Subject: Picking robot for our case packer

Hello,

We are a young company that builds case packers. Our first customers are waiting, and after them we expect to build 60 machines a year. Each needs an overhead two-axis delta picking robot with a suction gripper. It lifts cartons off a belt and sets them into a case beside it, level all the way.

The heaviest carton weighs 3 kg and must stay held at up to 4 g, tilting no more than 2 degrees. The usual one weighs 1 kg: 100 picks a minute over 300 mm, two shifts a day, repeating within 1 mm. Lids are flat board, 300 by 350 mm, and the grip points should adjust by 10 mm along the 300 mm side. The gripper's underside must cover 700 mm along the stroke, from 810 to 1,040 mm below our beams.

The two beams run along the stroke, 680 mm long, with their hole rows 170 mm apart. The rear one has tapped M10 holes 120 and 265 mm either side of the middle, the front one 255 and 320 mm. Beyond the beams' ends the roof is open for 300 mm, and 150 mm up. The side panels stand 1,400 mm apart, and across the stroke we have 800 mm. Two fitters hang the robot with a small hoist, so please stay under 50 kg with the gripper.

Customers will fit grippers of their own, so the tool face must follow ISO 9409-1-50-4-M6. Our cabinet gives 200 V three-phase, 24 V and air at 6 bar. When the power is cut, the arms must not drop and the carton must not fall. The hall is dry.

We aim at 6,000 euros for each robot without its cabinet, and have little money to sink before the first machines are sold.

Kind regards

---

**What a pick costs the arms**

At 100 picks a minute, two shifts make about 24 million picks a year, so fatigue governs the moving parts. Each pick has 0.6 s, or 0.3 s each way. Over 300 mm that needs 4 x 0.3 / 0.3² = 13 m/s² and a peak of 2 m/s, before the lift is added.

The heavy case is 3 kg at 4 g, 120 N. With an estimated 2.7 kg of platform and gripper it is 5.7 x 39.2 = 223 N. At the lowest far corner the forearms stand 60 degrees apart, so one takes 223 / sin 60 = 258 N; with the weight and the levelling rod's reaction I allow 500 N. A hand pushing 300 N across the platform is a separate case.

**Arms between a far corner and a side panel**

The shoulders are 400 mm apart, the upper arms 320 mm long and the forearms 660 mm. The tool stem stands 38 mm beside the platform pin, so the lowest far corner puts that pin 945 mm from the near shoulder. Upper arms of 250 mm would reach only 910. Upper arms of 400 mm would swing the levelling crank 701 mm from the middle, into a panel at 700. With 320 mm it stays within 621.

**Both drives behind one wall**

A drive is 414 mm long from gearbox face to motor end. One on each side of the arms would take 828 mm before any arm is drawn, and only 800 is free. Both motors therefore stand behind one 19.05 mm drive plate, which hangs from a 15.88 mm mounting plate.

Both plates are 6061 aluminium. In steel the mounting plate alone would weigh about 25 kg instead of 8.5, and the robot would pass 50 kg.

The links swing in two lanes 76 mm apart. The near upper arm and far forearm share the inner lane, the other two the outer. With both upper arms in one lane and both forearms in the other, the forearms would meet head-on at the platform pin and one would need a fork. The crossing costs one extra piece: a cup that sets the far gearbox 76 mm forward.

**Level without a third motor**

A wrist motor would keep the gripper level, but it adds a servo, its drive and moving mass, and works against the price. I use two parallelograms instead. A short rod runs from a fixed post to a bell crank on the near elbow, and a long rod from the crank to a lever on the platform. Their centres match the arms, 320 and 660 mm. Left- and right-hand threads trim the level.

The price is a poor lever at the ends of travel: about 40 mm, 17 degrees from dead centre. I estimate 550 N in the short rod there. The post holds it 164 mm from the plate, a moment of 90 N m, so it is a flanged 25.4 mm bar of 42CrMo4.

**Torque and speed at the shoulders**

Taking the elbow as fast as the carton, 2 m/s at 0.32 m is 360 degrees a second. The heavy case is estimated at up to 115 N m per shoulder, to be tested.

A 1 kW servo gives 3.2 N m at 3,000 rpm. A single 10:1 stage would make only 32 N m of that. Two planetary stages at 31:1 give 3.2 x 31.09 x 0.94 = 93 N m rated and 580 degrees a second. The servo drive caps the peak at 200 N m, under the gearbox's 216.

The near forearm pulls 152 mm in front of its gearbox. That alone puts about 500 x 193 / 27 = 3.6 kN on the front one of the two output taper bearings, whose load centres lie 27 mm apart, so their life is to be tested.

**Reversing torque without play**

A key alone would work loose, since the torque reverses at every pick. A slit sleeve is pinched on each 20 mm shaft by two M8 screws; its grip is estimated at 260 N m and needs a test. The key clocks the arm and stands by for a crash. The gearbox seats are sunk 7 mm so that the first pinch screw's axis lies 4 mm in front of the wall, where a bit can reach it.

**Steel above the elbow, aluminium below**

The upper arms bend. At 115 N m the weld at the hub sees a range of about 30 MPa, more than I would give welded aluminium for this many picks. They are S355. Each tube is turned in one piece with a thick collar, so its thin wall starts away from the weld. There, at 200 N m, the stress is 163,000 / 2,310 = 70 MPa.

The forearms mainly push and pull, so they are welded 6061 tube, which saves mass where it moves fastest.

**Hinges clamped solid**

Each forearm boss holds two sealed 15 x 28 x 7 bearings. Circlips fix one; the other takes its place from the spacer between the inner rings. A 15 mm pin and lock nut clamp rings and spacers together, so the nut loads no balls.

**Gripper and air**

Six 80 mm cups rated 170 N hold 1,020 N, against 3 x 49 = 147 N for the carton's weight and 4 g. With 4 g sideways and friction taken as 0.5, they need 3 x (9.8 + 39.2 / 0.5) = 265 N. They sit in slots in a nylon frame under a manifold. Four tool screws pass through the frame, so the gripper comes off whole.

The ejector hangs under the mounting plate, and one 8 mm hose follows the far arm to the hollow tool stem. A check valve keeps the vacuum when power fails. Board leaks, though, and the check valve alone would lose it in time. The ejector's suction valve therefore opens without current and keeps drawing while there is air; its blow-off valve closes without current.

**Cables and stops**

Power and encoder cables run over the drives to a bracket between the motors. Near and far sockets are coded differently. The motors have spring-applied brakes, and the packer's safety relay stops the drives before cutting torque.

Hard stops are a need still missed, and the model doesn't have them. The controller slows each arm to its soft limits; at its upper one the near arm has 5.5 degrees left before it meets the post. An overrun could bend that post or, at the lower end, take the short rod through dead centre, and either would tip the carton. Each upper arm therefore needs a cushioned stop at both ends of its travel. Its stroke, its seat and the load on the gearbox have to be worked out for a runaway drive, at 580 degrees a second with 200 N m still pushing; this may cost some of the field's spare height.

**Sixty a year, the first ones soon**

No piece that we make needs a mould or die of its own. Plates are laser cut and machined, round pieces turned, and the crank and brackets milled from cut blanks. Arms are welded in jigs and bored afterwards, so distortion does not reach the hinges. Drives, bearings, rod ends and cups are bought. A dry hall allows painted steel and aluminium.

**Assembly and service**

1. Cup and post go on the drive plate, then the gearboxes with their sleeves, the adapters and the motors.
2. The mounting plate, sockets and ejector follow, then the upper arms.
3. Crank, forearms and brackets are threaded on one pin at a time; platform plate and rods come next.
4. The gripper is leak-tested and screwed on. Motor plugs, hose ties and the screws into the beams come last.

A 6 mm gauge pin through each arm's collar sets its encoder at 30 degrees, also after a motor change.

**Check against the brief**

- 3 kg at 4 g: to be tested; estimated 115 N m against a 200 N m peak.
- Tilt of 2 degrees: to be tested; estimated 1.1 at the limit of travel.
- 100 picks a minute: to be tested. Two shifts a day: not shown; the fatigue of the welds and the life of the gearbox bearings, hinge bearings and rod ends have to be worked out.
- Repeating within 1 mm: to be tested. Gearbox backlash of 4 arcmin is 0.37 mm at an elbow.
- Field of 700 by 230 mm: to be checked with the arm stops in; without them it is 800 by 265. It lies 43 mm off the middle, so a centred 700 has 7 mm to spare at one end.
- Lids: met; the cups span 256 by 310 mm and shift 14 mm either way.
- Side panels: met, 621 of 700 mm. Across the stroke: met, 695 of 800 mm.
- Open roof: met; the crank rises 97 of 150 mm past the beams' underside and stays within 621 - 340 = 281 of 300 mm beyond their ends. Under a closed roof the arms' travel would have to be cut.
- Beam holes: met; M10 screws at 120 and 265 mm behind, 255 and 320 in front, rows 170 apart. Supplies: met; 200 V motors, 24 V brakes and valves, air at 6 bar.
- Tool face: screw circle 50, pilot 31.5 and dowel 6 mm, met. The fixed dowel is a miss: the standard has an open hole for the gripper's own pin, so ours must move to the manifold. The pilot's 5 mm depth is still to be checked against the standard.
- Mass: estimated 41.4 kg, to be weighed.
- Power cut: brakes, check valve and a suction valve that opens without current are fitted; holding is to be tested.
- Price: not costed; the 6,000 euros have to be checked against suppliers' prices before release. The passive levelling and the lack of moulds serve it.

The weak spots are the short rod's lever, the near arm's small overtravel and the need for an open roof.

I will not release the robot without the arm stops.

design.py (build123d, millimetres) builds the pieces and their assembly, and ends with product, the parts list, where each made piece names the folder of its shop programs. Its other words: bodies: what moves as one, the first standing still; joins: how the copies of a body hold; joints: a tree, each at 0 in the pose drawn; loops: pins that close a linkage; couples: gears, screws, belts and cables; cables: drawn only; order: each copy with the way it comes from, and how far; show: about six seconds of the product at work; stands: false if it is held, hung or bolted down; mounted: what a wall, door or bench holds; part_of: the larger machine; yearly: how many are made in a year; spec: the ratings, loads, sizes and flows of such a product; drives: what moves each axis; tools: tool points with their payload. Part 1 of 3:

FILE: design.py
"""Overhead two-axis delta picker: two servo drives, two jointed arms, a levelling linkage and a suction gripper."""
import math

from build123d import *


# Linkage. Every hinge is parallel to x; a place in the arms' plane is (y, z).
SPAN = 400  # between the shoulders
UPPER = 320  # shoulder to elbow
FORE = 660  # elbow to platform pin
NEAR_ANGLE, FAR_ANGLE = 30, 3  # upper arms below the horizontal
ARM_UP, NEAR_DOWN, FAR_DOWN = -30, 114, 120
# Mastering: a gauge pin through an arm's collar enters the plate or the cup at this angle, and the encoder is set there
MASTER_ANGLE, MASTER_R, MASTER_D, MASTER_DEEP = 30, 44, 6, 10
LANE = 76  # the links swing in two lanes, this far apart
LANE_A = 83  # near upper arm and far forearm
LANE_B = LANE_A + LANE  # near forearm and far upper arm
MIDDLE = LANE_A + LANE / 2
CRANK_OUT = (-88, 100)  # short rod's pins, from the near shoulder and from the near elbow
CRANK_IN = (80, 52)  # long rod's pins, from the near elbow and from the platform pin
LEAD_IN = 0.5
MOUTH_BREAK = 0.3  # chamfer on the holes of the mounting plate and the arm hubs
TIGHT = 0.02  # holes for pressed dowels and bearings are this much under size, and those for sliding dowels and studs this much over

# Metric screws: pitch, tap drill, clearance hole, counterbore, head diameter, key, nut across flats
PITCH = {4: 0.7, 5: 0.8, 6: 1, 8: 1.25, 10: 1.5, 12: 1.75, 16: 2}
TAP_DRILL = {4: 3.3, 5: 4.2, 6: 5, 8: 6.8}
CLEAR = {4: 4.5, 5: 5.5, 6: 6.6, 8: 9, 10: 11}
COUNTERBORE = {6: 11, 8: 15, 10: 18}
HEAD = {4: 7, 5: 8.5, 6: 10, 8: 13, 10: 16}
KEY = {4: 3, 5: 4, 6: 5, 8: 6, 10: 8}
NUT_FLATS = {5: 8, 8: 13, 12: 18, 16: 24}
DRILL_PAST = 4  # a blind tapped hole is drilled this much deeper than its thread

# Drive plate, about the point midway between the shoulders
PLATE_T = 19.05
PLATE_TOP, PLATE_KNEE, PLATE_BOTTOM = 160, 100, -50
PLATE_TOP_W, PLATE_BOTTOM_W = 624, 476
PLATE_KNEE_R, PLATE_CORNER_R = 60, 20
EDGE_SCREWS = (-270, -160, -55, 55, 160, 270)  # M8
EDGE_DOWELS = (-215, 215)
EDGE_THREAD, EDGE_DOWEL_D, EDGE_DOWEL_DEEP = 21, 8, 12
AIR_Z, SIGNAL_Z, PASS_D, PASS_EDGE = 52, 87, 12, 1  # ways for the ejector's tube and cable
POST_HOLE = 12

# Mounting plate. The packer's beams lie within its length, and the roof stays open beyond both its ends, for 300 along the stroke and 150 up.
# At the soft limits the crank rises 97 past the mounting face and the far elbow 3; the hose, which loops beside that elbow, stays under the face.
# Under a closed roof the limits are set to 6 degrees up for the near arm and 24 for the far.
MOUNT_T = 15.88
MOUNT_X0, MOUNT_X1, MOUNT_L = -4, 288, 680
MOUNT_CORNER_R = 3
OUTER_ROW = (215, (255, 320))  # x and y of the M10 screws into the packer's frame, on both sides
INNER_ROW = (45, (120, 265))
CEILING_SINK, EDGE_SINK = 8, 9
DOWEL_SLOT_L, DOWEL_SLOT_W = 10, 8.05  # the near dowel locates the plate; the far one only clocks it, in a slot along their line

# Gearbox seat: 80 mm planetary output face, pilot 60, four M6 on a 70 circle
SEAT_PILOT, SEAT_DEEP, SEAT_BORE, SEAT_CIRCLE, SEAT_ANGLES, SEAT_THREAD = 60, 4, 56, 70, (0, 90, 180, 270), 13
SEAT_ROOM, SEAT_SUNK = 81, 7  # its machined face lies this deep in the wall, which brings the sleeve's pinch screws clear of the other side
SEAT_WALL = PLATE_T - SEAT_SUNK
WASHER_6 = 1.6

# Cup that sets the far gearbox one lane forward
CUP_D, CUP_CIRCLE = 100, 90.5
CUP_THREAD, CUP_DOWEL_D, CUP_DOWEL_DEEP = 13, 4, 8
RING_SCREWS = (22.5, 67.5, 157.5, 202.5, 247.5, 337.5)  # angles of six screws and two dowels, on cup and hubs
RING_DOWELS = (112.5, 292.5)

# Planetary gearbox, from its mounting face back
GEAR_D, GEAR_NOSE, GEAR_RING, GEAR_L = 80, 46, 54, 126
GEAR_SHAFT, GEAR_SHAFT_L, GEAR_COLLAR, GEAR_COLLAR_L, SPIGOT_L = 20, 40, 25, 4, 3
KEY_AT, KEY_SUNK, KEYWAY_TO = 22, 3.5, 12.8  # DIN 6885 keyways
PARALLEL_KEY_B = 6  # width
PARALLEL_KEY_H = 6  # height
PARALLEL_KEY_L = 32  # length over the round ends
PARALLEL_KEY_CHAMFER = 0.3  # chamfer of the long edges
MODULE, RING_TEETH, BACKLASH = 0.8, 81, 0.1
SUN_1, PLANET_1, SUN_2, PLANET_2 = 15, 33, 21, 30
STAGE_1_Z, STAGE_1_W, STAGE_2_Z, STAGE_2_W = -97, 12, -75, 20
PLANET_PIN, NEEDLE_D, CARRIER_D = 10, 14, 58
TAPER_D, TAPER_W, TAPER_Z = 47, 15, (-10, -45)  # outer faces of the two 32005 bearings
INPUT_BEARING_Z, SEAL_W, SEAL_LIP, SEAL_CASE = -114, 7, 0.4, 0.25
BELLOWS_Z, BELLOWS_L, BELLOWS_FOLDS = -173, 32, 6
CLAMP_D, CLAMP_L, CLAMP_SCREW_X, CLAMP_SEAT = 40, 20, 14, 5
RATIO_1, RATIO_2 = 1 + RING_TEETH / SUN_1, 1 + RING_TEETH / SUN_2
ORBIT_1, ORBIT_2 = MODULE * (SUN_1 + PLANET_1) / 2, MODULE * (SUN_2 + PLANET_2) / 2

# Motor face: 80 mm servo frame, pilot 70, four M6 on a 90 circle, shaft 19
FRAME, FRAME_CORNER = 80, 5
MOTOR_PILOT, MOTOR_CIRCLE, MOTOR_SHAFT, MOTOR_SHAFT_L = 70, 90, 19, 35

# Motor adapter
ADAPTER_L = 74
ADAPTER_FLOOR, ADAPTER_ROOM, ADAPTER_PILOT_DEEP = 12, 66, 5
ADAPTER_BORE, ADAPTER_CIRCLE, ADAPTER_THREAD = 46, 56, 15
# A DIN 908 plug closes the hole over the clamp screw
SCREW_PLUG_D = 10  # thread's major diameter
SCREW_PLUG_PITCH = 1  # thread pitch
SCREW_PLUG_L = 8  # length under the collar
SCREW_PLUG_COLLAR = 14  # collar diameter
SCREW_PLUG_C = 3  # collar thickness
SCREW_PLUG_S = 5  # hexagon across flats, socket or head
SCREW_PLUG_SOCKET = 5  # socket depth, 0 with a hexagon head
SCREW_PLUG_HEAD = 0  # hexagon head's height above the collar, 0 with a socket
CLAMP_Z = BELLOWS_Z - CLAMP_L / 2
ACCESS_Z = CLAMP_Z + GEAR_L + ADAPTER_L

# Servo motor, from its flange back
MOTOR_FLANGE, MOTOR_BODY, MOTOR_REAR, CAP_L, CAP_D = 12, 144, 14, 44, 62
MOTOR_PANEL, MOTOR_BARREL, MOTOR_BORE = 48, 78, 72
MOTOR_GROOVES = (-21, -17, -13, 13, 17, 21)
TIE_AT = (35, 19)
STATOR_Z, STATOR_L, STATOR_BORE, SLOTS, POLES, END_TURN = -100, 64, 42, 12, 10, 10
ROTOR_D, MAGNET_D = 34, 41
FRONT_BEARING_Z, REAR_BEARING_Z = -22, -168
BRAKE_D, BRAKE_L, BRAKE_SPRING_CIRCLE, BRAKE_POST_CIRCLE = 64, 24, 27, 58
ARMATURE_T, LINING_T, BRAKE_PLATE_T, BRAKE_GAP = 5, 4, 3, 0.3
ENCODER_D, DISC_Z, BOARD_Z = 44, -182, -188
POWER_Z, POWER_SEAT, ENCODER_Z, ENCODER_SEAT = -141, 47, -199, 35
PEDESTAL_W, PEDESTAL_L, TOWER_W, TOWER_L = 26, 44, 34, 30  # under the power plug and under the encoder plug
CAP_FLANGE, CAP_CIRCLE, CAP_LUG_D = 8, 70, 7.5
PLUG_D, PLUG_H, PLUG_AXIS, PLUG_REACH, PLUG_TURN = 24, 14, 7.5, 18, 35
SHIELD_Z = -MOTOR_FLANGE - MOTOR_BODY
CAP_Z = SHIELD_Z - MOTOR_REAR
ARMATURE_Z = SHIELD_Z + BRAKE_L + BRAKE_GAP
LINING_Z = ARMATURE_Z + ARMATURE_T

# Drive sleeve and arm hub
SLEEVE_D, SLEEVE_L, SET_SCREW_Z = 48, 46, 22
SLEEVE_THREAD, SLEEVE_DRILL_PAST = 10.5, 3
SLIT, PINCH_D, PINCH_X, PINCH_Z, PINCH_SEAT, PINCH_SINK_D = 1.6, 8, -16, (12, 24), 8, 14  # two M8 clamp the sleeve on the shaft
HUB_D, HUB_L, HUB_EDGE = 52, 54, 2
HUB_PILOT_L, HUB_CIRCLE, HUB_SINK = 5, 36, 13
HUB_DOWEL_D, HUB_DOWEL_DEEP = 6, 10
PILOT_PLAY = 0.04

# Arm tubes and hinges
TUBE_D = 34.925  # 1 3/8 in tube
COLLAR_D, COLLAR_FROM, COLLAR_TO, COLLAR_BLEND = 44.45, 16, 60, 4  # each upper tube is turned down from 1 3/4 in tube
UPPER_BORE, FORE_WALL = 28.575, 3
COPE_TIP, VENT_D, VENT_AT = 10, 3, 50  # the vent lets the welded tube breathe
BOSS_D, BOSS_L, BOSS_EDGE = 38, 72, 1
PIN_D, BEARING_D, BEARING_W = 15, 28, 7  # 6902-2RS
BEARING_SEAT = BEARING_D - TIGHT  # N7
SPACER_D, SPACER_BORE = 19, 15.08  # 19/32 in reamer
GUIDE_D, GUIDE_W, GUIDE_AT = 27.5, 2, 3  # collars that centre a spacer between its bearings
GAP = LANE - BOSS_L
BEARING_SUNK = 4  # each forearm boss's fixed bearing lies this far below its end
PIN_SHANK = PIN_D - 0.01  # g6, so that it slides through the stack
PIN_HEAD_D, PIN_HEAD_L, PIN_LAND, PIN_FLATS = 24, 7, 1, 19
PIN_SHORT, PIN_THREAD, PIN_END, RELIEF_D, RELIEF_L, CENTRE_D = 1, 12, 20, 9.4, 3, 5
PIN_TAPER = 3  # leads the shank into rings and spacers
WASHER_12 = 2.5

# DIN 472 circlips locate one bearing of each housing; the other has no shoulder and takes its place from the spacer
INTERNAL_CIRCLIP_T = 1.2  # ring thickness
INTERNAL_CIRCLIP_LUG = 4.8  # height of the lugs, across the ring
INTERNAL_CIRCLIP_B = 2.9  # ring's width opposite the gap
INTERNAL_CIRCLIP_HOLE = 2  # plier holes
INTERNAL_CIRCLIP_GROOVE = 29.4  # groove diameter
INTERNAL_CIRCLIP_GAP = 5.4  # gap between the lugs, fitted
CIRCLIP_SLOT = 1.3
CIRCLIP_GROOVES = (BEARING_SUNK, BEARING_SUNK + BEARING_W + INTERNAL_CIRCLIP_T)  # their inner flanks, below a boss's end

# Bell crank
CRANK_T = 10
CRANK_HUB_D, CRANK_HUB_T = 36, 28  # the hub spreads its bearings against the rods' tilting moment
CRANK_LIP, CRANK_LIP_D = 1.5, 25.5  # shoulder of its fixed bearing
CRANK_SEAT = CRANK_HUB_T - CRANK_LIP
CRANK_EYE_R = 13
CRANK_THROAT = (16, 99, 55)  # centre and radius of its hollow top edge
CRANK_SLOTS = (((-18, 26, 9.5), (-74, 85, 6.5)), ((29, 22, 6.5), (58, 38, 5.5)))
CRANK_X = LANE_B + BOSS_L / 2 + GAP

# Levelling rods
ROD_D, ROD_WALL, ROD_TUBE_AT, ROD_BOLT = 15.875, 2, 50, 8  # 5/8 in tube
INSERT_D, INSERT_COLLAR, INSERT_FLATS, INSERT_STUD = 15.5, 8, 13, 20
INSERT_RELIEF_D, INSERT_RELIEF_L = 6.2, 2.5
SPIGOT_D, INSERT_SPIGOT, CROSS_PIN_D, CROSS_PIN_AT = 11.6, 22, 3, 12
ROD_SPACER_D, ROD_SPACER_BORE, ROD_SPACER_L = 12, 8.2, 10
# Rod ends: ISO 12240-4, M8
ROD_END_FEMALE_D = 8  # bore in the ball (H7)
ROD_END_FEMALE_TH = 8  # thread
ROD_END_FEMALE_B = 12  # ball width
ROD_END_FEMALE_C = 9  # eye width
ROD_END_FEMALE_HEAD = 22  # eye diameter
ROD_END_FEMALE_BALL = 15.88  # ball diameter
ROD_END_FEMALE_H = 36  # ball's centre to the end of the shank
ROD_END_FEMALE_TL = 16  # thread length
ROD_END_FEMALE_NECK = 12.5  # shank diameter
ROD_END_FEMALE_AF = 14  # hexagon across flats
ROD_END_FEMALE_HEX = 5  # hexagon length
SHORT_ROD_X = CRANK_X - ROD_SPACER_L - ROD_END_FEMALE_B / 2
LONG_ROD_X = CRANK_X + CRANK_T + ROD_SPACER_L + ROD_END_FEMALE_B / 2

# Anchor post
POST_D, POST_EDGE, POST_NECK_D, POST_NECK_L, POST_NECK_EDGE, POST_STUD, POST_THREAD = 25.4, 2, 14, 12, 1, 44, 16
POST_FLATS, POST_FLATS_AT, POST_FLATS_L = 22, 6, 26
POST_FOOT_D, POST_FOOT_T, POST_ROOT_R = 31.75, 4, 1  # a flange of the 1 1/4 in bar, with a radius on each side
POST_L = SHORT_ROD_X - ROD_END_FEMALE_B / 2 - PLATE_T

# Platform, about its pin
BRACKET_T, BRACKET_H, BRACKET_W, BRACKET_LEG = 12.7, 40, 76, 16
BRACKET_TOP_R, BRACKET_SHOULDER, BRACKET_ARCH = 17, (-10, 6), (-28, 11)  # height of the centre, radius
LEVER_THROAT, LEVER_SPOT_D, BRACKET_THREAD = (-5, 20), 14, 14
BRACKET_X = LANE + GAP / 2 + BRACKET_T / 2
FOOT_Y = (BRACKET_W - BRACKET_LEG) / 2
DECK_T, DECK_L, DECK_W, DECK_NOSE, DECK_NOSE_W, DECK_R = 7.94, 190, 84, 88, 80, 5
STEM_Y = -38

# Tool flange: ISO 9409-1-50-4-M6
FLANGE_D, FLANGE_T, TOOL_CIRCLE, TOOL_PILOT, TOOL_PILOT_DEEP, TOOL_DOWEL = 63, 10, 50, 31.5, 5, 6
STEM_D, STEM_L, STEM_PITCH, STEM_BORE = 16, 18, 1.5, 8.8
STEM_PILOT_L, STEM_RELIEF_D = 4.5, 13.8
G18, G18_PITCH, G18_DEEP = 9.73, 0.907, 8  # ISO 228 G1/8
UNION_D, UNION_L = 24, 32

# Gripper
MANIFOLD_FLANGE, MANIFOLD_NECK, MANIFOLD_D, MANIFOLD_FLATS = 5, 21, 38, 34
MANIFOLD_BORE, MANIFOLD_FLOOR, MANIFOLD_PILOT, MANIFOLD_PILOT_L = 12, 4, 16, 3
MANIFOLD_CIRCLE, MANIFOLD_THREAD, FRAME_ANGLES = 25, 11, (35, 145, 215, 325)
FRAME_DOWEL, FRAME_DOWEL_DEEP, BACKING_T, WASHER_4 = 4, 4.5, 4.76, 0.8  # a dowel clocks the frame, and a plate under it spreads the screws' pull
PORT_ANGLES = (0, 70, 110, 180, 250, 290)  # the fittings leave the tool screws free
PORT_Z, PORT_THREAD, PORT_DRILLED, PORT_WAY = 8, 6, 8, 2.5
ACCESS_D = 12  # the tool screws and their key pass through the frame
O_RING_D, O_RING_CORD, O_RING_SEAT, SEAL_GAP = 14, 2, 1.4, 0.1
GRIP_L, GRIP_W, GRIP_T, GRIP_R = 280, 266, 10, 5
WINDOW_L, WINDOW_W, WINDOW_AT, WINDOW_R = 98, 72, (71, 58), 10
CUP_X, CUP_Y, CUP_SLOT_L, CUP_SLOT_W = 88, 115, 40, 12.5
CUP_WASHER_D, CUP_WASHER_HOLE, CUP_WASHER_T = 30, 13, 2  # bridge each slot above and below
SUCKER_D, SUCKER_H, SUCKER_NECK, SUCKER_STUD = 80, 24, 5, 21
FITTING_D, FITTING_L, ELBOW_AXIS, ELBOW_REACH = 8, 16.7, 12, 18.5

# Connector bracket and ejector
PANEL_T, PANEL_BEND_R, PANEL_X, PANEL_W, PANEL_R = 3.04, 4, -80, 160, 6
PANEL_TOP, PANEL_FOOT, PANEL_DROP = 112, 26, 78  # height of its web; the foot stands up from there and the face hangs down
PANEL_SCREW_Y, PANEL_SCREW_Z, SOCKET_Y = 68, 17, 42
POWER_SOCKET, SIGNAL_SOCKET, VALVE_SOCKET, AIR_SOCKET, SOCKET_PLAY, SOCKET_TAIL, GLAND_L = 20, 16, 12, 16, 0.5, 14, 8
NEAR_CODE, FAR_CODE = (90, 190), (90, 230)  # angles of the sockets' keys: no lead fits the other drive
EJECTOR_AT, EJECTOR_L, EJECTOR_W, EJECTOR_H, EJECTOR_LUG, EJECTOR_NOSE = (120, 40), 80, 22, 120, 5, 10
EJECTOR_SCREW_AT = 17
VALVE_PLUG_D, VALVE_PLUG_L, VALVE_PLUG_THREAD = 20, 54, 8  # IEC 61076-2-101, M12 x 1
HOSE_D, TUBING_D, POWER_D, SIGNAL_D, EARTH_D = 8, 4, 9, 6, 3
UPPER_TIES, FORE_TIES = (120, 220), (200, 365, 530)
LOOP_ALONG, LOOP_OUT, LOOP_BESIDE = 30, 18, 58  # where the hose's loop begins and ends, beside the head of the far elbow's pin

# Earth screws on the drive plate and under the bracket's web, each on a bare spot
EARTH_Z, EARTH_X, WASHER_5 = 8, -40, 1
RING_TERMINAL_HOLE = 5.3  # hole in the ring
RING_TERMINAL_B = 9.5  # ring's outer diameter
RING_TERMINAL_T = 0.8  # ring thickness
RING_TERMINAL_F = 7.3  # from the stud's axis to the sleeve
RING_TERMINAL_H = 10.5  # sleeve length
RING_TERMINAL_BARREL = 4.0  # barrel's outer diameter; its bore is BARREL - 2 T
RING_TERMINAL_BARRELL = 4.8  # barrel length
RING_TERMINAL_SLEEVE = 4.9  # sleeve diameter before crimping
SPRING_WASHER_OD = 8.8  # outer diameter, greatest
SPRING_WASHER_S = 1.6  # thickness, pressed flat
SPRING_WASHER_B = 1.6  # width of the section
EARTH_STACK = WASHER_5 + 2 * RING_TERMINAL_T

UP = (Align.CENTER, Align.CENTER, Align.MIN)
DOWN = (Align.CENTER, Align.CENTER, Align.MAX)
FLIP = Rot(180, 0, 0)


def polar(radius, angle):
    return Vector(radius * math.cos(math.radians(angle)), radius * math.sin(math.radians(angle)))


def heading(a, b):
    return math.degrees(math.atan2(b.Y - a.Y, b.X - a.X))


def circle_of(diameter, angles, centre=(0, 0)):
    """Points on a bolt circle."""
    return [(centre[0] + p.X, centre[1] + p.Y) for p in (polar(diameter / 2, a) for a in angles)]


CORNERS, THIRDS = (45, 135, 225, 315), (0, 120, 240)
NEAR_SEAT, FAR_SEAT = (-SPAN / 2, 0), (SPAN / 2, 0)
POST_AT = (NEAR_SEAT[0] + CRANK_OUT[0], CRANK_OUT[1])
SEAT_SCREWS = circle_of(SEAT_CIRCLE, SEAT_ANGLES)
PASSAGES = [(0, AIR_Z), (0, SIGNAL_Z)]
CEILING_HOLES = [(x, s * y) for x, row in (INNER_ROW, OUTER_ROW) for s in (-1, 1) for y in row]
EDGE_HOLES = [(PLATE_T / 2, y) for y in EDGE_SCREWS]
EDGE_DOWEL_HOLES = [(PLATE_T / 2, y) for y in EDGE_DOWELS]
NEAR_DOWEL, FAR_DOWEL = EDGE_DOWEL_HOLES
PANEL_HOLES = [(s * PANEL_SCREW_Y, PANEL_TOP + PANEL_SCREW_Z) for s in (-1, 1)]
EARTH_HOLE = (0, EARTH_Z)
EJECTOR_HOLES = circle_of(2 * EJECTOR_SCREW_AT, (0, 180), EJECTOR_AT)
NEAR_MASTER, FAR_MASTER = circle_of(2 * MASTER_R, (180 + MASTER_ANGLE,), NEAR_SEAT), circle_of(2 * MASTER_R, (-MASTER_ANGLE,))
PINCHES = [Pos(PINCH_X, 0, z) * Rot(90 if k % 2 else -90, 0, 0) for k, z in enumerate(PINCH_Z)]  # heads to either side in turn
FOOT_HOLES = [(sx * BRACKET_X, sy * FOOT_Y) for sx in (-1, 1) for sy in (-1, 1)]
FLANGE_SCREWS, TOOL_DOWEL_AT = circle_of(TOOL_CIRCLE, (0, 180)), circle_of(TOOL_CIRCLE, (270,))
TOOL_SCREWS, FRAME_SCREWS = circle_of(TOOL_CIRCLE, CORNERS), circle_of(MANIFOLD_CIRCLE, FRAME_ANGLES)
FRAME_DOWEL_AT = circle_of(MANIFOLD_CIRCLE, (270,))
PORTS = [Rot(0, 0, a) * Pos(MANIFOLD_FLATS / 2, 0, PORT_Z) * Rot(0, 90, 0) for a in PORT_ANGLES]
CUPS = [(CUP_X, 0), (CUP_X, CUP_Y), (-CUP_X, CUP_Y), (-CUP_X, 0), (-CUP_X, -CUP_Y), (CUP_X, -CUP_Y)]
WINDOWS = [(sx * WINDOW_AT[0], sy * WINDOW_AT[1]) for sx in (-1, 1) for sy in (-1, 1)]
SOCKETS = [(s * SOCKET_Y, z, d) for z, d in ((AIR_Z, POWER_SOCKET), (SIGNAL_Z, SIGNAL_SOCKET)) for s in (-1, 1)] + [(0, SIGNAL_Z, VALVE_SOCKET), (0, AIR_Z, AIR_SOCKET)]
BEARING_SPACER_L, CRANK_SPACER_L = BOSS_L - BEARING_SUNK - 2 * BEARING_W, CRANK_SEAT - 2 * BEARING_W
NEAR_STACK = 2 * LANE + CRANK_SEAT  # what each hinge pin clamps
FAR_STACK = 2 * LANE
PLATFORM_STACK = 2 * BRACKET_X + BRACKET_T


def wrapped_outline(circles):
    """A face whose edge runs anticlockwise round circles (x, y, r) like a belt; r < 0 is hollow, r = 0 a sharp corner."""
    spans = []
    for (x0, y0, r0), (x1, y1, r1) in zip(circles, circles[1:] + circles[:1]):
        side = heading(Vector(x0, y0), Vector(x1, y1)) - math.degrees(math.acos((r0 - r1) / math.hypot(x1 - x0, y1 - y0)))
        spans.append((Vector(x0, y0) + polar(r0, side), Vector(x1, y1) + polar(r1, side)))
    edges = []
    for (a, b), (c, _) in zip(spans, spans[1:] + spans[:1]):
        edges.append(Edge.make_line(a, b))
        if (c - b).length > 1e-6:
            edges.append(Edge.make_tangent_arc(b, b - a, c))
    return Face(Wire(edges))


def section(*points):
    """Half section (r, z) of a turned piece."""
    return Face(Wire.make_polygon([(r, 0, z) for r, z in points]))


def rod(d, z0, z1, mode=Mode.ADD):
    with Locations((0, 0, (z0 + z1) / 2)):
        Cylinder(d / 2, abs(z1 - z0), mode=mode)


def bore(d, z0, z1):
    rod(d, z0, z1, Mode.SUBTRACT)


def tapped(d, depth, past=DRILL_PAST):
    """A blind tapped hole, down from each current location."""
    bore(d, 0, -depth)
    bore(TAP_DRILL[d], 0, -depth - past)


def on(points, z=0, turn=Rot()):
    return Locations(*[Pos(x, y, z) * turn for x, y in points])


def rims(piece, d, *heights):
    """The round edges of that diameter at those heights."""
    return [e for e in piece.edges().filter_by(GeomType.CIRCLE) if abs(2 * e.radius - d) < 1e-3 and any(abs(e.arc_center.Z - z) < 1e-3 for z in heights)]


# ---------------------------------------------------------------- base


def mounting_outline():
    with BuildSketch(mode=Mode.PRIVATE) as outline:
        with Locations(((MOUNT_X0 + MOUNT_X1) / 2, 0)):
            RectangleRounded(MOUNT_X1 - MOUNT_X0, MOUNT_L, MOUNT_CORNER_R)
    return outline.sketch.face()


def dowel_slot():
    with BuildSketch(mode=Mode.PRIVATE) as slot:
        with Locations(FAR_DOWEL):
            SlotOverall(DOWEL_SLOT_L, DOWEL_SLOT_W, rotation=90)
    return slot.sketch.face()


def make_mounting_plate():
    with BuildPart() as plate:
        extrude(mounting_outline(), MOUNT_T)
        with on(CEILING_HOLES):
            bore(CLEAR[10], 0, MOUNT_T)
            bore(COUNTERBORE[10], 0, CEILING_SINK)
        with on(EDGE_HOLES):
            bore(CLEAR[8], 0, MOUNT_T)
            bore(COUNTERBORE[8], MOUNT_T - EDGE_SINK, MOUNT_T)
        with Locations(NEAR_DOWEL):
            bore(EDGE_DOWEL_D + TIGHT, 0, MOUNT_T)
        extrude(dowel_slot(), MOUNT_T, mode=Mode.SUBTRACT)
        underside, *_, top = plate.faces().sort_by(Axis.Z)
        chamfer((underside.inner_wires() + top.inner_wires()).edges(), MOUTH_BREAK)
        with on(EJECTOR_HOLES):
            bore(4, 0, MOUNT_T)
    return plate.part


def drive_outline():
    half = [(PLATE_BOTTOM_W / 2, PLATE_BOTTOM), (PLATE_TOP_W / 2, PLATE_KNEE), (PLATE_TOP_W / 2, PLATE_TOP)]
    with BuildSketch(mode=Mode.PRIVATE) as outline:
        Polygon(*half, *[(-x, y) for x, y in half[::-1]], align=None)
        fillet(outline.vertices().filter_by_position(Axis.Y, PLATE_KNEE - 1, PLATE_KNEE + 1), PLATE_KNEE_R)
        fillet(outline.vertices().group_by(Axis.Y)[0], PLATE_CORNER_R)
    return outline.sketch.face()


def gearbox_seat():
    """Through a wall of the plate's thickness, whose motor side is at the current location."""
    bore(SEAT_ROOM, 0, SEAT_SUNK)
    bore(SEAT_PILOT, 0, SEAT_SUNK + SEAT_DEEP)
    bore(SEAT_BORE, 0, PLATE_T)
    with on(SEAT_SCREWS):
        bore(CLEAR[6], 0, PLATE_T)


def make_drive_plate():
    top_edge = Rot(-90, 0, 0)
    with BuildPart() as plate:
        extrude(drive_outline(), PLATE_T)
        with Locations(NEAR_SEAT):
            gearbox_seat()
        with Locations(FAR_SEAT):
            bore(SEAT_ROOM, 0, PLATE_T)
        with on(circle_of(CUP_CIRCLE, RING_SCREWS, FAR_SEAT)):
            bore(CLEAR[5], 0, PLATE_T)
        with on(circle_of(CUP_CIRCLE, RING_DOWELS, FAR_SEAT)):
            bore(CUP_DOWEL_D + TIGHT, 0, PLATE_T)
        with Locations(POST_AT):
            bore(POST_HOLE + TIGHT, 0, PLATE_T)
        chamfer(rims(plate, POST_HOLE + TIGHT, PLATE_T), POST_ROOT_R)
        with on(NEAR_MASTER, PLATE_T):
            bore(MASTER_D, 0, -MASTER_DEEP)
        with on(PASSAGES):
            bore(PASS_D, 0, PLATE_T)
        chamfer([e for e in rims(plate, PASS_D, 0, PLATE_T) if abs(e.arc_center.X) < PASS_D], PASS_EDGE)
        with on([*PANEL_HOLES, EARTH_HOLE]):
            bore(5, 0, PLATE_T)
        with on([(x, PLATE_TOP) for x in EDGE_SCREWS], PLATE_T / 2, top_edge):
            tapped(8, EDGE_THREAD)
        with on([(x, PLATE_TOP) for x in EDGE_DOWELS], PLATE_T / 2, top_edge):
            bore(EDGE_DOWEL_D - TIGHT, 0, -EDGE_DOWEL_DEEP)
        chamfer(rims(plate, SEAT_PILOT, SEAT_SUNK) + rims(plate, SEAT_ROOM, 0), LEAD_IN)
    return plate.part


def make_gearbox_cup():
    floor = LANE - PLATE_T
    with BuildPart() as cup:
        rod(CUP_D, 0, LANE)
        bore(SEAT_ROOM, 0, floor)
        with Locations((0, 0, floor)):
            gearbox_seat()
        chamfer(rims(cup, CUP_D, LANE), HUB_EDGE)
        chamfer(rims(cup, SEAT_PILOT, floor + SEAT_SUNK) + rims(cup, SEAT_ROOM, 0), LEAD_IN)
        with on(circle_of(CUP_CIRCLE, RING_SCREWS), 0, FLIP):
            tapped(5, CUP_THREAD)
        with on(circle_of(CUP_CIRCLE, RING_DOWELS)):
            bore(CUP_DOWEL_D - TIGHT, 0, CUP_DOWEL_DEEP)
        with on(FAR_MASTER, LANE):
            bore(MASTER_D, 0, -MASTER_DEEP)
    return cup.part


def frame_outline():
    with BuildSketch(mode=Mode.PRIVATE) as outline:
        Rectangle(FRAME, FRAME)
        chamfer(outline.vertices(), FRAME_CORNER)
    return outline.sketch.face()


def make_motor_adapter():
    with BuildPart() as adapter:
        extrude(frame_outline(), ADAPTER_L)
        bore(MOTOR_PILOT, 0, ADAPTER_PILOT_DEEP)
        bore(ADAPTER_ROOM, 0, ADAPTER_L - ADAPTER_FLOOR)
        bore(ADAPTER_BORE, 0, ADAPTER_L)
        chamfer(rims(adapter, MOTOR_PILOT, 0) + rims(adapter, ADAPTER_BORE, ADAPTER_L), LEAD_IN)
        with on(circle_of(MOTOR_CIRCLE, CORNERS), 0, FLIP):
            tapped(6, ADAPTER_THREAD)
        with on(circle_of(ADAPTER_CIRCLE, CORNERS)):
            bore(CLEAR[5], ADAPTER_L - ADAPTER_FLOOR, ADAPTER_L)
        with Locations(Pos(CLAMP_SCREW_X, 0, ACCESS_Z) * Rot(-90, 0, 0)):
            bore(SCREW_PLUG_D, 0, FRAME / 2)
    return adapter.part


def make_anchor_post():
    body = POST_L - POST_NECK_L
    with BuildPart() as post:
        rod(POST_FOOT_D, 0, POST_FOOT_T)
        rod(POST_D, 0, body)
        chamfer(rims(post, POST_D, body), POST_EDGE)
        rod(POST_NECK_D, body, POST_L)
        chamfer(rims(post, POST_NECK_D, POST_L), POST_NECK_EDGE)  # bears on the ball only
        rod(POST_HOLE, -POST_STUD, 0)
        chamfer(rims(post, POST_HOLE, -POST_STUD), 1.5)
        fillet(rims(post, POST_HOLE, 0) + rims(post, POST_D, POST_FOOT_T) + rims(post, POST_NECK_D, body), POST_ROOT_R)
        with Locations(*[(s * (POST_FLATS + POST_D) / 2, 0, POST_FLATS_AT) for s in (-1, 1)]):
            Box(POST_D, POST_D, POST_FLATS_L, align=UP, mode=Mode.SUBTRACT)  # spanner flats
        with Locations((0, 0, POST_L)):
            tapped(ROD_BOLT, POST_THREAD)
    return post.part


def make_connector_bracket():
    """Its foot lies against x = 0, and the top of its web is z = 0."""
    t = PANEL_T
    with BuildPart() as bracket:
        with BuildSketch(Plane.XZ) as side:
            Polygon((0, PANEL_FOOT), (-t, PANEL_FOOT), (-t, 0), (PANEL_X, 0), (PANEL_X, -PANEL_DROP), (PANEL_X + t, -PANEL_DROP), (PANEL_X + t, -t), (0, -t), align=None)
            for corner, radius in (((-t, 0), PANEL_BEND_R), ((PANEL_X + t, -t), PANEL_BEND_R), ((0, -t), PANEL_BEND_R + t), ((PANEL_X, 0), PANEL_BEND_R + t)):
                fillet(side.vertices().sort_by_distance((*corner, 0))[0], radius)
        extrude(amount=PANEL_W / 2, both=True)
        across = bracket.edges().filter_by(Axis.X).group_by(Axis.Z)
        fillet(across[0] + across[-1], PANEL_R)
        with Locations(*[Pos(0, y, z - PANEL_TOP) * Rot(0, 90, 0) for y, z in PANEL_HOLES]):
            bore(CLEAR[5], 0, -t)
        with Locations((EARTH_X, 0)):
            bore(CLEAR[5], 0, -t)
        for y, z, d in SOCKETS:
            with Locations(Pos(PANEL_X, y, z - PANEL_TOP) * Rot(0, 90, 0)):
                bore(d + SOCKET_PLAY, 0, t)
    return bracket.part


# ---------------------------------------------------------------- arms


def make_drive_sleeve():
    with BuildPart() as sleeve:
        rod(SLEEVE_D, 0, SLEEVE_L)
        bore(GEAR_SHAFT, 0, SLEEVE_L)
        chamfer(rims(sleeve, SLEEVE_D, 0, SLEEVE_L) + rims(sleeve, GEAR_SHAFT, 0, SLEEVE_L), LEAD_IN)
        Box(KEYWAY_TO, PARALLEL_KEY_B, SLEEVE_L, align=(Align.MIN, Align.CENTER, Align.MIN), mode=Mode.SUBTRACT)
        with on(circle_of(HUB_CIRCLE, RING_SCREWS), SLEEVE_L):
            tapped(6, SLEEVE_THREAD, SLEEVE_DRILL_PAST)
        with on(circle_of(HUB_CIRCLE, RING_DOWELS), SLEEVE_L):
            bore(HUB_DOWEL_D - TIGHT, 0, -HUB_DOWEL_DEEP)
        with Locations(Pos(0, 0, SET_SCREW_Z) * Rot(0, 90, 0)):
            bore(6, KEYWAY_TO - 1, SLEEVE_D / 2)
        with Locations(*PINCHES):
            bore(PINCH_D, -SLEEVE_D / 2, 0)
            bore(CLEAR[PINCH_D], 0, PINCH_SEAT)
            bore(PINCH_SINK_D, PINCH_SEAT, SLEEVE_D / 2)
        Box(SLEEVE_D / 2, SLIT, SLEEVE_L, align=(Align.MAX, Align.CENTER, Align.MIN), mode=Mode.SUBTRACT)
    return sleeve.part


def make_arm_hub():
    with BuildPart() as hub:
        rod(HUB_D, 0, HUB_L)
        rod(GEAR_SHAFT - PILOT_PLAY, -HUB_PILOT_L, 0)
        chamfer(rims(hub, HUB_D, HUB_L), HUB_EDGE)
        chamfer(rims(hub, HUB_D, 0) + rims(hub, GEAR_SHAFT - PILOT_PLAY, -HUB_PILOT_L), LEAD_IN)
        with on([(0, 0), *circle_of(HUB_CIRCLE, RING_SCREWS)]):
            bore(CLEAR[6], -HUB_PILOT_L, HUB_L)
            bore(COUNTERBORE[6], HUB_L - HUB_SINK, HUB_L)
        chamfer(rims(hub, COUNTERBORE[6], HUB_L) + rims(hub, CLEAR[6], 0, -HUB_PILOT_L), MOUTH_BREAK)
        with on(circle_of(HUB_CIRCLE, RING_DOWELS)):
            bore(HUB_DOWEL_D + TIGHT, 0, HUB_DOWEL_DEEP + 1)
    return hub.part


def make_upper_tube():
    """One piece with its collar, so that no weld lies where the thin wall is bent most."""
    inside, outside, collar, tip = UPPER_BORE / 2, TUBE_D / 2, COLLAR_D / 2, UPPER - COPE_TIP
    with BuildPart() as tube:
        with BuildSketch() as wall:
            Polygon((COLLAR_FROM, inside), (tip, inside), (tip, outside), (COLLAR_TO, outside), (COLLAR_TO, collar), (COLLAR_FROM, collar), align=None)
            fillet(wall.vertices().sort_by_distance((COLLAR_TO, outside, 0))[0], COLLAR_BLEND)
            chamfer(wall.vertices().sort_by_distance((COLLAR_TO, collar, 0))[0], LEAD_IN)
        revolve(axis=Axis.X)
        bore(HUB_D, -COLLAR_D, COLLAR_D)  # coped to the hub
        with Locations((UPPER, 0)):
            bore(BOSS_D, -COLLAR_D, COLLAR_D)  # coped to the boss
        with Locations((MASTER_R, 0)):
            bore(MASTER_D, -COLLAR_D, COLLAR_D)  # on the neutral axis; it is also the vent
    return tube.part


def make_forearm_tube():
    with BuildPart() as tube:
        with BuildSketch(Plane.YZ.offset(COPE_TIP)):
            Circle(TUBE_D / 2)
            Circle(TUBE_D / 2 - FORE_WALL, mode=Mode.SUBTRACT)
        extrude(amount=FORE - 2 * COPE_TIP)
        with on([(0, 0), (FORE, 0)]):
            Cylinder(BOSS_D / 2, BOSS_D, mode=Mode.SUBTRACT)  # coped to the bosses
        with Locations((FORE - VENT_AT, 0, 0)):
            bore(VENT_D, 0, TUBE_D / 2)
    return tube.part


def make_elbow_boss():
    ends = (-BOSS_L / 2, BOSS_L / 2)
    with BuildPart() as boss:
        rod(BOSS_D, *ends)
        bore(PIN_D, *ends)
        chamfer(rims(boss, BOSS_D, *ends), BOSS_EDGE)
        chamfer(rims(boss, PIN_D, *ends), LEAD_IN)
    return boss.part


def make_bearing_boss():
    ends = (-BOSS_L / 2, BOSS_L / 2)
    with BuildPart() as boss:
        rod(BOSS_D, *ends)
        bore(BEARING_SEAT, *ends)
        with Locations(*[(0, 0, BOSS_L / 2 - depth) for depth in CIRCLIP_GROOVES]):
            bore(INTERNAL_CIRCLIP_GROOVE, 0, CIRCLIP_SLOT)
        chamfer(rims(boss, BOSS_D, *ends), BOSS_EDGE)
        chamfer(rims(boss, BEARING_SEAT, *ends), LEAD_IN)
    return boss.part


def ring(outer, inner, length, z=0):
    with BuildPart() as piece:
        rod(outer, z, z + length)
        bore(inner, z, z + length)
    return piece.part


def guided_spacer(length, collars):
    """Between the inner rings of a housing; its collars keep it in line until the pin comes."""
    with BuildPart() as spacer:
        rod(SPACER_D, 0, length)
        for ends in collars:
            rod(GUIDE_D, *ends)
        bore(SPACER_BORE, 0, length)
    return spacer.part


def make_bearing_spacer():
    return guided_spacer(BEARING_SPACER_L, [(z, z + GUIDE_W) for z in (GUIDE_AT, BEARING_SPACER_L - GUIDE_AT - GUIDE_W)])


def make_crank_spacer():
    return guided_spacer(CRANK_SPACER_L, [(GUIDE_AT, CRANK_SPACER_L - GUIDE_AT)])


def make_hinge_spacer():
    return ring(SPACER_D, SPACER_BORE, GAP)


def make_long_hinge_spacer():
    return ring(SPACER_D, SPACER_BORE, GAP + BEARING_SUNK)


def make_rod_spacer():
    return ring(ROD_SPACER_D, ROD_SPACER_BORE, ROD_SPACER_L)


def hinge_pin(stack):
    shank, tip = PIN_SHORT - stack, -stack - PIN_END
    with BuildPart() as pin:
        rod(PIN_HEAD_D, PIN_LAND, PIN_HEAD_L)
        rod(SPACER_D, 0, PIN_LAND)  # bears on the inner ring only
        rod(PIN_SHANK, shank + PIN_TAPER, 0)
        with Locations((0, 0, shank)):
            Cone(PIN_THREAD / 2, PIN_SHANK / 2, PIN_TAPER, align=UP)
        rod(RELIEF_D, shank - RELIEF_L, shank)
        rod(PIN_THREAD, tip, shank - RELIEF_L)
        chamfer(rims(pin, PIN_HEAD_D, PIN_HEAD_L), LEAD_IN)
        chamfer(rims(pin, PIN_THREAD, tip), 1.2)
        with Locations((0, 0, tip)):
            Cone(CENTRE_D / 2, 0, CENTRE_D / 2 / math.tan(math.radians(30)), align=UP, mode=Mode.SUBTRACT)  # centre hole
        with Locations(*[(0, s * (PIN_FLATS + PIN_HEAD_D) / 2, 2 * PIN_LAND) for s in (-1, 1)]):
            Box(PIN_HEAD_D, PIN_HEAD_D, PIN_HEAD_L, align=UP, mode=Mode.SUBTRACT)  # spanner flats
    return pin.part


def make_near_elbow_pin():
    return hinge_pin(NEAR_STACK)


def make_far_elbow_pin():
    return hinge_pin(FAR_STACK)


def make_platform_pin():
    return hinge_pin(PLATFORM_STACK)


# ---------------------------------------------------------------- levelling linkage


def crank_outline():
    x, y, r = CRANK_THROAT
    return wrapped_outline([(0, 0, BOSS_D / 2), (*CRANK_IN, CRANK_EYE_R), (x, y, -r), (*CRANK_OUT, CRANK_EYE_R)])


def make_bell_crank():
    with BuildPart() as crank:
        extrude(crank_outline(), CRANK_T)
        rod(CRANK_HUB_D, 0, CRANK_HUB_T)
        for slot in CRANK_SLOTS:
            extrude(wrapped_outline(list(slot)), CRANK_T, mode=Mode.SUBTRACT)
        bore(CRANK_LIP_D, 0, CRANK_HUB_T)
        bore(BEARING_SEAT, 0, CRANK_SEAT)
        with Locations((0, 0, CRANK_SEAT - BEARING_W)):
            bore(INTERNAL_CIRCLIP_GROOVE, 0, -CIRCLIP_SLOT)
        chamfer(rims(crank, BEARING_SEAT, 0), LEAD_IN)
        with on([CRANK_OUT, CRANK_IN]):
            bore(ROD_BOLT, 0, CRANK_T)
    return crank.part


def rod_tube(centres):
    with BuildPart() as tube:
        with BuildSketch(Plane.YZ.offset(ROD_TUBE_AT)):
            Circle(ROD_D / 2)
            Circle(ROD_D / 2 - ROD_WALL, mode=Mode.SUBTRACT)
        extrude(amount=centres - 2 * ROD_TUBE_AT)
        with on([(ROD_TUBE_AT + CROSS_PIN_AT, 0), (centres - ROD_TUBE_AT - CROSS_PIN_AT, 0)]):
            Cylinder(CROSS_PIN_D / 2, ROD_D, mode=Mode.SUBTRACT)
    return tube.part


def make_short_rod_tube():
    return rod_tube(UPPER)


def make_long_rod_tube():
    return rod_tube(FORE)


def make_rod_insert():
    """With a right-hand or a left-hand M8 stud."""
    tip = INSERT_COLLAR + INSERT_STUD
    with BuildPart() as insert:
        rod(SPIGOT_D, -INSERT_SPIGOT, 0)
        rod(INSERT_D, 0, INSERT_COLLAR)
        rod(INSERT_RELIEF_D, INSERT_COLLAR, INSERT_COLLAR + INSERT_RELIEF_L)
        rod(ROD_BOLT, INSERT_COLLAR + INSERT_RELIEF_L, tip)
        chamfer(rims(insert, SPIGOT_D, -INSERT_SPIGOT), LEAD_IN)
        chamfer(rims(insert, ROD_BOLT, tip), 0.9)
        with Locations(*[(0, s * (INSERT_FLATS + INSERT_D) / 2, 0) for s in (-1, 1)]):
            Box(INSERT_D, INSERT_D, INSERT_COLLAR, align=UP, mode=Mode.SUBTRACT)  # spanner flats
        with Locations(Pos(0, 0, -CROSS_PIN_AT) * Rot(90, 0, 0)):
            Cylinder((CROSS_PIN_D - TIGHT) / 2, INSERT_D, mode=Mode.SUBTRACT)
    return insert.part


# ---------------------------------------------------------------- platform and gripper


def bracket_outline(lever):
    side, leg = BRACKET_W / 2, BRACKET_W / 2 - BRACKET_LEG
    (arch_y, arch_r), (shoulder_y, shoulder_r), (throat_y, throat_r) = BRACKET_ARCH, BRACKET_SHOULDER, LEVER_THROAT
    feet = [(-side, -BRACKET_H, 0), (-leg, -BRACKET_H, 0), (arch_r - leg, arch_y, -arch_r), (leg - arch_r, arch_y, -arch_r), (leg, -BRACKET_H, 0), (side, -BRACKET_H, 0)]
    back = [(side + throat_r, throat_y, -throat_r), (*CRANK_IN, CRANK_EYE_R)] if lever else [(side - shoulder_r, shoulder_y, shoulder_r)]
    return wrapped_outline(feet + back + [(0, 0, BRACKET_TOP_R), (shoulder_r - side, shoulder_y, shoulder_r)])


def bracket(lever):
    with BuildPart() as piece:
        extrude(bracket_outline(lever), BRACKET_T)
        bore(PIN_D, 0, BRACKET_T)
        chamfer(rims(piece, PIN_D, 0, BRACKET_T), LEAD_IN)
        with on([(s * FOOT_Y, -BRACKET_H) for s in (-1, 1)], BRACKET_T / 2, Rot(90, 0, 0)):
            tapped(6, BRACKET_THREAD)
        if lever:
            with Locations(CRANK_IN):
                bore(ROD_BOLT, 0, BRACKET_T)
                bore(LEVER_SPOT_D, CRANK_T, BRACKET_T)
    return piece.part


def make_pivot_bracket():
    return bracket(lever=False)


def make_lever_bracket():
    return bracket(lever=True)


def deck_outline():
    half = [(DECK_NOSE_W / 2, -DECK_NOSE), (DECK_L / 2, -DECK_W / 2), (DECK_L / 2, DECK_W / 2)]
    with BuildSketch(mode=Mode.PRIVATE) as outline:
        Polygon(*half, *[(-x, y) for x, y in half[::-1]], align=None)
        fillet(outline.vertices(), DECK_R)
    return outline.sketch.face()


def make_platform_plate():
    with BuildPart() as plate:
        extrude(deck_outline(), DECK_T)
        with on(FOOT_HOLES):
            bore(CLEAR[6], 0, DECK_T)
        with Locations((0, STEM_Y)):
            bore(STEM_D + TIGHT, 0, DECK_T)
            with on(FLANGE_SCREWS):
                bore(CLEAR[5], 0, DECK_T)
    return plate.part


def make_tool_flange():
    """The tool face is z = 0; the hollow stem carries the vacuum."""
    top = FLANGE_T + STEM_L
    with BuildPart() as flange:
        rod(FLANGE_D, 0, FLANGE_T)
        rod(STEM_D, FLANGE_T, top)
        chamfer(rims(flange, STEM_D, top), 1)
        with Locations((0, 0, FLANGE_T + STEM_PILOT_L)):
            bore(STEM_D, 0, RELIEF_L)
            rod(STEM_RELIEF_D, 0, RELIEF_L)
        bore(TOOL_PILOT, 0, TOOL_PILOT_DEEP)
        chamfer(rims(flange, TOOL_PILOT, 0) + rims(flange, FLANGE_D, 0), LEAD_IN)
        bore(STEM_BORE, 0, top)
        bore(G18, top - G18_DEEP, top)
        with on(TOOL_SCREWS):
            bore(6, 0, FLANGE_T)
        with on(TOOL_DOWEL_AT):
            bore(TOOL_DOWEL - TIGHT, 0, FLANGE_T)
        with on(FLANGE_SCREWS):
            bore(5, 0, FLANGE_T)
    return flange.part


def neck_outline():
    """Round, with a flat for each fitting."""
    with BuildSketch(mode=Mode.PRIVATE) as outline:
        Circle(MANIFOLD_D / 2)
        with Locations(*[Rot(0, 0, a) * Pos(MANIFOLD_FLATS / 2, 0) for a in PORT_ANGLES]):
            Rectangle(MANIFOLD_D, MANIFOLD_D, align=(Align.MIN, Align.CENTER), mode=Mode.SUBTRACT)
    return outline.sketch.face()


def make_manifold():
    """Stands on the gripper frame at z = 0."""
    face = MANIFOLD_NECK + MANIFOLD_FLANGE
    top = face + TOOL_PILOT_DEEP - SEAL_GAP
    with BuildPart() as manifold:
        extrude(neck_outline(), MANIFOLD_NECK)
        rod(MANIFOLD_PILOT - PILOT_PLAY, -MANIFOLD_PILOT_L, 0)
        rod(FLANGE_D, MANIFOLD_NECK, face)
        rod(TOOL_PILOT - PILOT_PLAY, face, top)
        chamfer(rims(manifold, TOOL_PILOT - PILOT_PLAY, top) + rims(manifold, MANIFOLD_PILOT - PILOT_PLAY, -MANIFOLD_PILOT_L), LEAD_IN)
        bore(MANIFOLD_BORE, MANIFOLD_FLOOR, top)
        bore(O_RING_D + 2 * O_RING_CORD, top - O_RING_SEAT, top)
        with on(TOOL_SCREWS):
            bore(CLEAR[6], MANIFOLD_NECK, face)
        with on(TOOL_DOWEL_AT):
            bore(TOOL_DOWEL + TIGHT, MANIFOLD_NECK, face)
        with on(FRAME_SCREWS, 0, FLIP):
            tapped(4, MANIFOLD_THREAD)
        with on(FRAME_DOWEL_AT):
            bore(FRAME_DOWEL - TIGHT, 0, FRAME_DOWEL_DEEP)
        with Locations(*PORTS):
            tapped(5, PORT_THREAD, PORT_DRILLED - PORT_THREAD)
            bore(PORT_WAY, 0, -(MANIFOLD_FLATS - MANIFOLD_BORE) / 2 - 1)
    return manifold.part


def gripper_outline():
    with BuildSketch(mode=Mode.PRIVATE) as outline:
        RectangleRounded(GRIP_L, GRIP_W, GRIP_R)
        with Locations(*WINDOWS):
            RectangleRounded(WINDOW_L, WINDOW_W, WINDOW_R, mode=Mode.SUBTRACT)
        with Locations(*CUPS):
            SlotOverall(CUP_SLOT_L, CUP_SLOT_W, mode=Mode.SUBTRACT)
    return outline.sketch.face()

def make_gripper_frame():
    with BuildPart() as frame:
        extrude(gripper_outline(), GRIP_T)
        bore(MANIFOLD_PILOT, 0, GRIP_T)
        with on(FRAME_SCREWS):
            bore(CLEAR[4], 0, GRIP_T)
        with on(FRAME_DOWEL_AT):
            bore(FRAME_DOWEL, 0, GRIP_T)
        with on(TOOL_SCREWS):
            bore(ACCESS_D, 0, GRIP_T)
    return frame.part


def make_backing_plate():
    """As wide as the manifold's neck, so that the tool screws pass it."""
    with BuildPart() as plate:
        rod(MANIFOLD_D, 0, BACKING_T)
        with on(FRAME_SCREWS):
            bore(CLEAR[4], 0, BACKING_T)
    return plate.part


# ---------------------------------------------------------------- bought servo motor


def motor_outline():
    with BuildSketch(mode=Mode.PRIVATE) as outline:
        Circle(MOTOR_BARREL / 2)
        Rectangle(FRAME, MOTOR_PANEL)
        Rectangle(MOTOR_PANEL, FRAME)
    return outline.sketch.face()


TIE_SCREWS = circle_of(2 * math.hypot(*TIE_AT), [heading(Vector(), Vector(TIE_AT)) + a for a in (0, 90, 180, 270)])
CAP_SCREWS = circle_of(CAP_CIRCLE, CORNERS)
ON_TOP = Rot(-90, 0, 0)


def make_motor_front_shield():
    with BuildPart() as shield:
        extrude(frame_outline(), -MOTOR_FLANGE)
        rod(MOTOR_PILOT, 0, SPIGOT_L)
        chamfer(rims(shield, MOTOR_PILOT, SPIGOT_L), LEAD_IN)
        rod(MOTOR_BORE, -MOTOR_FLANGE - SPIGOT_L, -MOTOR_FLANGE)
        rod(55, FRONT_BEARING_Z, -MOTOR_FLANGE)
        bore(35, FRONT_BEARING_Z, SPIGOT_L)
        bore(47, FRONT_BEARING_Z, FRONT_BEARING_Z + 14)
        with on(circle_of(MOTOR_CIRCLE, CORNERS)):
            bore(CLEAR[6], 0, -MOTOR_FLANGE)
        with on(TIE_SCREWS):
            bore(3, -MOTOR_FLANGE, -4)
    return shield.part


def make_motor_housing():
    with BuildPart() as housing:
        with BuildSketch(Plane.XY.offset(SHIELD_Z)):
            add(motor_outline())
            Circle(MOTOR_BORE / 2, mode=Mode.SUBTRACT)
            with PolarLocations(FRAME / 2, 4), Locations(*[(0, y) for y in MOTOR_GROOVES]):
                Rectangle(2, 1.6, mode=Mode.SUBTRACT)  # cooling grooves
            with Locations(*TIE_SCREWS):
                Circle(1.6, mode=Mode.SUBTRACT)
        extrude(amount=MOTOR_BODY)
        with Locations(Pos(0, 0, POWER_Z) * ON_TOP):
            bore(18, 0, FRAME / 2)
    return housing.part


def make_motor_rear_shield():
    with BuildPart() as shield:
        with BuildSketch(Plane.XY.offset(CAP_Z)):
            add(motor_outline())
        extrude(amount=MOTOR_REAR)
        chamfer(shield.faces().sort_by(Axis.Z)[0].edges(), 1.5)
        bore(28, CAP_Z, SHIELD_Z)
        bore(35, REAR_BEARING_Z, SHIELD_Z)
        with on(TIE_SCREWS):
            bore(3.2, CAP_Z, SHIELD_Z)
        with on(CAP_SCREWS, CAP_Z):
            bore(3, 0, 8)
    return shield.part


def motor_screw(seat, tip):
    """An M3 socket screw that goes in from the rear."""
    with BuildPart() as screw:
        rod(3, seat, tip)
        rod(5.5, seat - 3, seat)
        with BuildSketch(Plane.XY.offset(seat - 3)):
            RegularPolygon(1.25, 6, major_radius=False)
        extrude(amount=1.6, mode=Mode.SUBTRACT)
    return screw.part


def stator_slots():
    with BuildSketch(Plane.XY.offset(STATOR_Z), mode=Mode.PRIVATE) as slots:
        with PolarLocations(0, SLOTS):
            Polygon((23, -3), (32, -5.4), (32, 5.4), (23, 3), align=None)
    return slots.sketch


def make_motor_stator():
    with BuildPart() as stator:
        rod(MOTOR_BORE, STATOR_Z, STATOR_Z + STATOR_L)
        bore(STATOR_BORE, STATOR_Z, STATOR_Z + STATOR_L)
        extrude(stator_slots(), STATOR_L, dir=(0, 0, 1), mode=Mode.SUBTRACT)
    return stator.part


def make_motor_winding():
    with BuildPart() as winding:
        for z in (STATOR_Z - END_TURN, STATOR_Z + STATOR_L):
            rod(69, z, z + END_TURN)
            bore(44, z, z + END_TURN)
        fillet([e for d in (69, 44) for e in rims(winding, d, STATOR_Z - END_TURN, STATOR_Z + STATOR_L + END_TURN)], 2)
        extrude(stator_slots(), STATOR_L, dir=(0, 0, 1))
    return winding.part


def make_motor_rotor():
    with BuildPart() as rotor:
        rod(MOTOR_SHAFT, SPIGOT_L, MOTOR_SHAFT_L)
        chamfer(rims(rotor, MOTOR_SHAFT, MOTOR_SHAFT_L), 1)
        rod(20, FRONT_BEARING_Z, SPIGOT_L)
        rod(25, STATOR_Z - END_TURN, FRONT_BEARING_Z)
        rod(ROTOR_D, STATOR_Z, STATOR_Z + STATOR_L)
        rod(18, REAR_BEARING_Z + 11, STATOR_Z)
        with Locations((0, 0, LINING_Z)):
            Box(19, 19, LINING_T, align=UP)  # drives the brake disc
        rod(15, REAR_BEARING_Z, SHIELD_Z)
        rod(8, DISC_Z, REAR_BEARING_Z)
    return rotor.part


def make_motor_magnets():
    with BuildPart() as magnets:
        rod(MAGNET_D, STATOR_Z, STATOR_Z + STATOR_L)
        bore(ROTOR_D, STATOR_Z, STATOR_Z + STATOR_L)
        with Locations((0, 0, STATOR_Z)), PolarLocations(MAGNET_D / 2, POLES):
            Box(5, 1.5, STATOR_L, align=UP, mode=Mode.SUBTRACT)  # gaps between the poles
    return magnets.part


def make_brake_magnet():
    face = SHIELD_Z + BRAKE_L
    with BuildPart() as magnet:
        rod(BRAKE_D, SHIELD_Z, face)
        bore(52, face - 17, face)
        rod(36, SHIELD_Z, face)
        bore(20, SHIELD_Z, face)
        with on(circle_of(BRAKE_SPRING_CIRCLE, THIRDS)):
            bore(5.4, face - 14, face)
        with on(circle_of(BRAKE_POST_CIRCLE, THIRDS)):
            rod(4, face, LINING_Z + LINING_T)  # posts that guide the armature and carry the end plate
    return magnet.part


def make_brake_coil():
    return ring(52, 36, 16, SHIELD_Z + BRAKE_L - 17)


def make_brake_spring():
    return ring(5, 3.2, 14 + BRAKE_GAP, SHIELD_Z + BRAKE_L - 14)


def make_brake_armature():
    with BuildPart() as armature:
        rod(BRAKE_D, ARMATURE_Z, LINING_Z)
        bore(20, ARMATURE_Z, LINING_Z)
        with on(circle_of(BRAKE_POST_CIRCLE, THIRDS)):
            bore(4.1, ARMATURE_Z, LINING_Z)
    return armature.part


def make_brake_disc():
    with BuildPart() as disc:
        with BuildSketch(Plane.XY.offset(LINING_Z)):
            Circle(26)
            Rectangle(19, 19, mode=Mode.SUBTRACT)
        extrude(amount=LINING_T)
    return disc.part


def make_brake_plate():
    return ring(BRAKE_D, 30, BRAKE_PLATE_T, LINING_Z + LINING_T)


def make_encoder_base():
    with BuildPart() as base:
        rod(ENCODER_D, BOARD_Z + 1.6, CAP_Z)
        bore(ENCODER_D - 4, BOARD_Z, CAP_Z - 3)
        bore(16, BOARD_Z, CAP_Z)
        with Locations((0, 15, CAP_Z - 3)):
            Box(6, 6, 5, align=DOWN)  # light source
    return base.part


def make_encoder_disc():
    with BuildPart() as disc:
        rod(14, DISC_Z, CAP_Z - 4)
        rod(36, DISC_Z, DISC_Z + 1)
        bore(8, DISC_Z, CAP_Z)
    return disc.part


def make_encoder_board():
    with BuildPart() as board:
        rod(ENCODER_D, BOARD_Z, BOARD_Z + 1.6)
        with Locations((0, 15, BOARD_Z + 1.6)):
            Box(8, 6, 3, align=UP)  # read head
        with Locations((0, 15, BOARD_Z)):
            Box(12, 5, 2, align=DOWN)  # lead connector
        with Locations((0, -2, BOARD_Z)):
            Box(12, 12, 1.6, align=DOWN)  # position processor
        with on([(-13, -5), (13, -5), (0, -15)], BOARD_Z):
            Box(5, 4, 1.5, align=DOWN)  # line driver, regulator and turn counter
    return board.part


def make_encoder_cap():
    end = CAP_Z - CAP_L
    with BuildPart() as cap:
        rod(CAP_D, end, CAP_Z)
        fillet(rims(cap, CAP_D, end), 4)
        with BuildSketch(Plane.XY.offset(CAP_Z)):
            Circle(CAP_D / 2 + 3)
            with Locations(*CAP_SCREWS):
                Circle(CAP_LUG_D / 2)
                Circle(1.6, mode=Mode.SUBTRACT)
        extrude(amount=-CAP_FLANGE)
        for height, length in ((ENCODER_SEAT - 15, CAP_L - CAP_FLANGE), (ENCODER_SEAT, TOWER_L)):
            with BuildSketch(Plane.XZ.offset(-height)), Locations((0, end + length / 2)):
                RectangleRounded(TOWER_W, length, 5)
        loft()  # seat of the socket, flush with the end and sloping to the front
        bore(CAP_D - 5, end + 2.5, CAP_Z)
        with Locations(Pos(0, 0, ENCODER_Z) * ON_TOP):
            bore(12, 0, ENCODER_SEAT)
    return cap.part
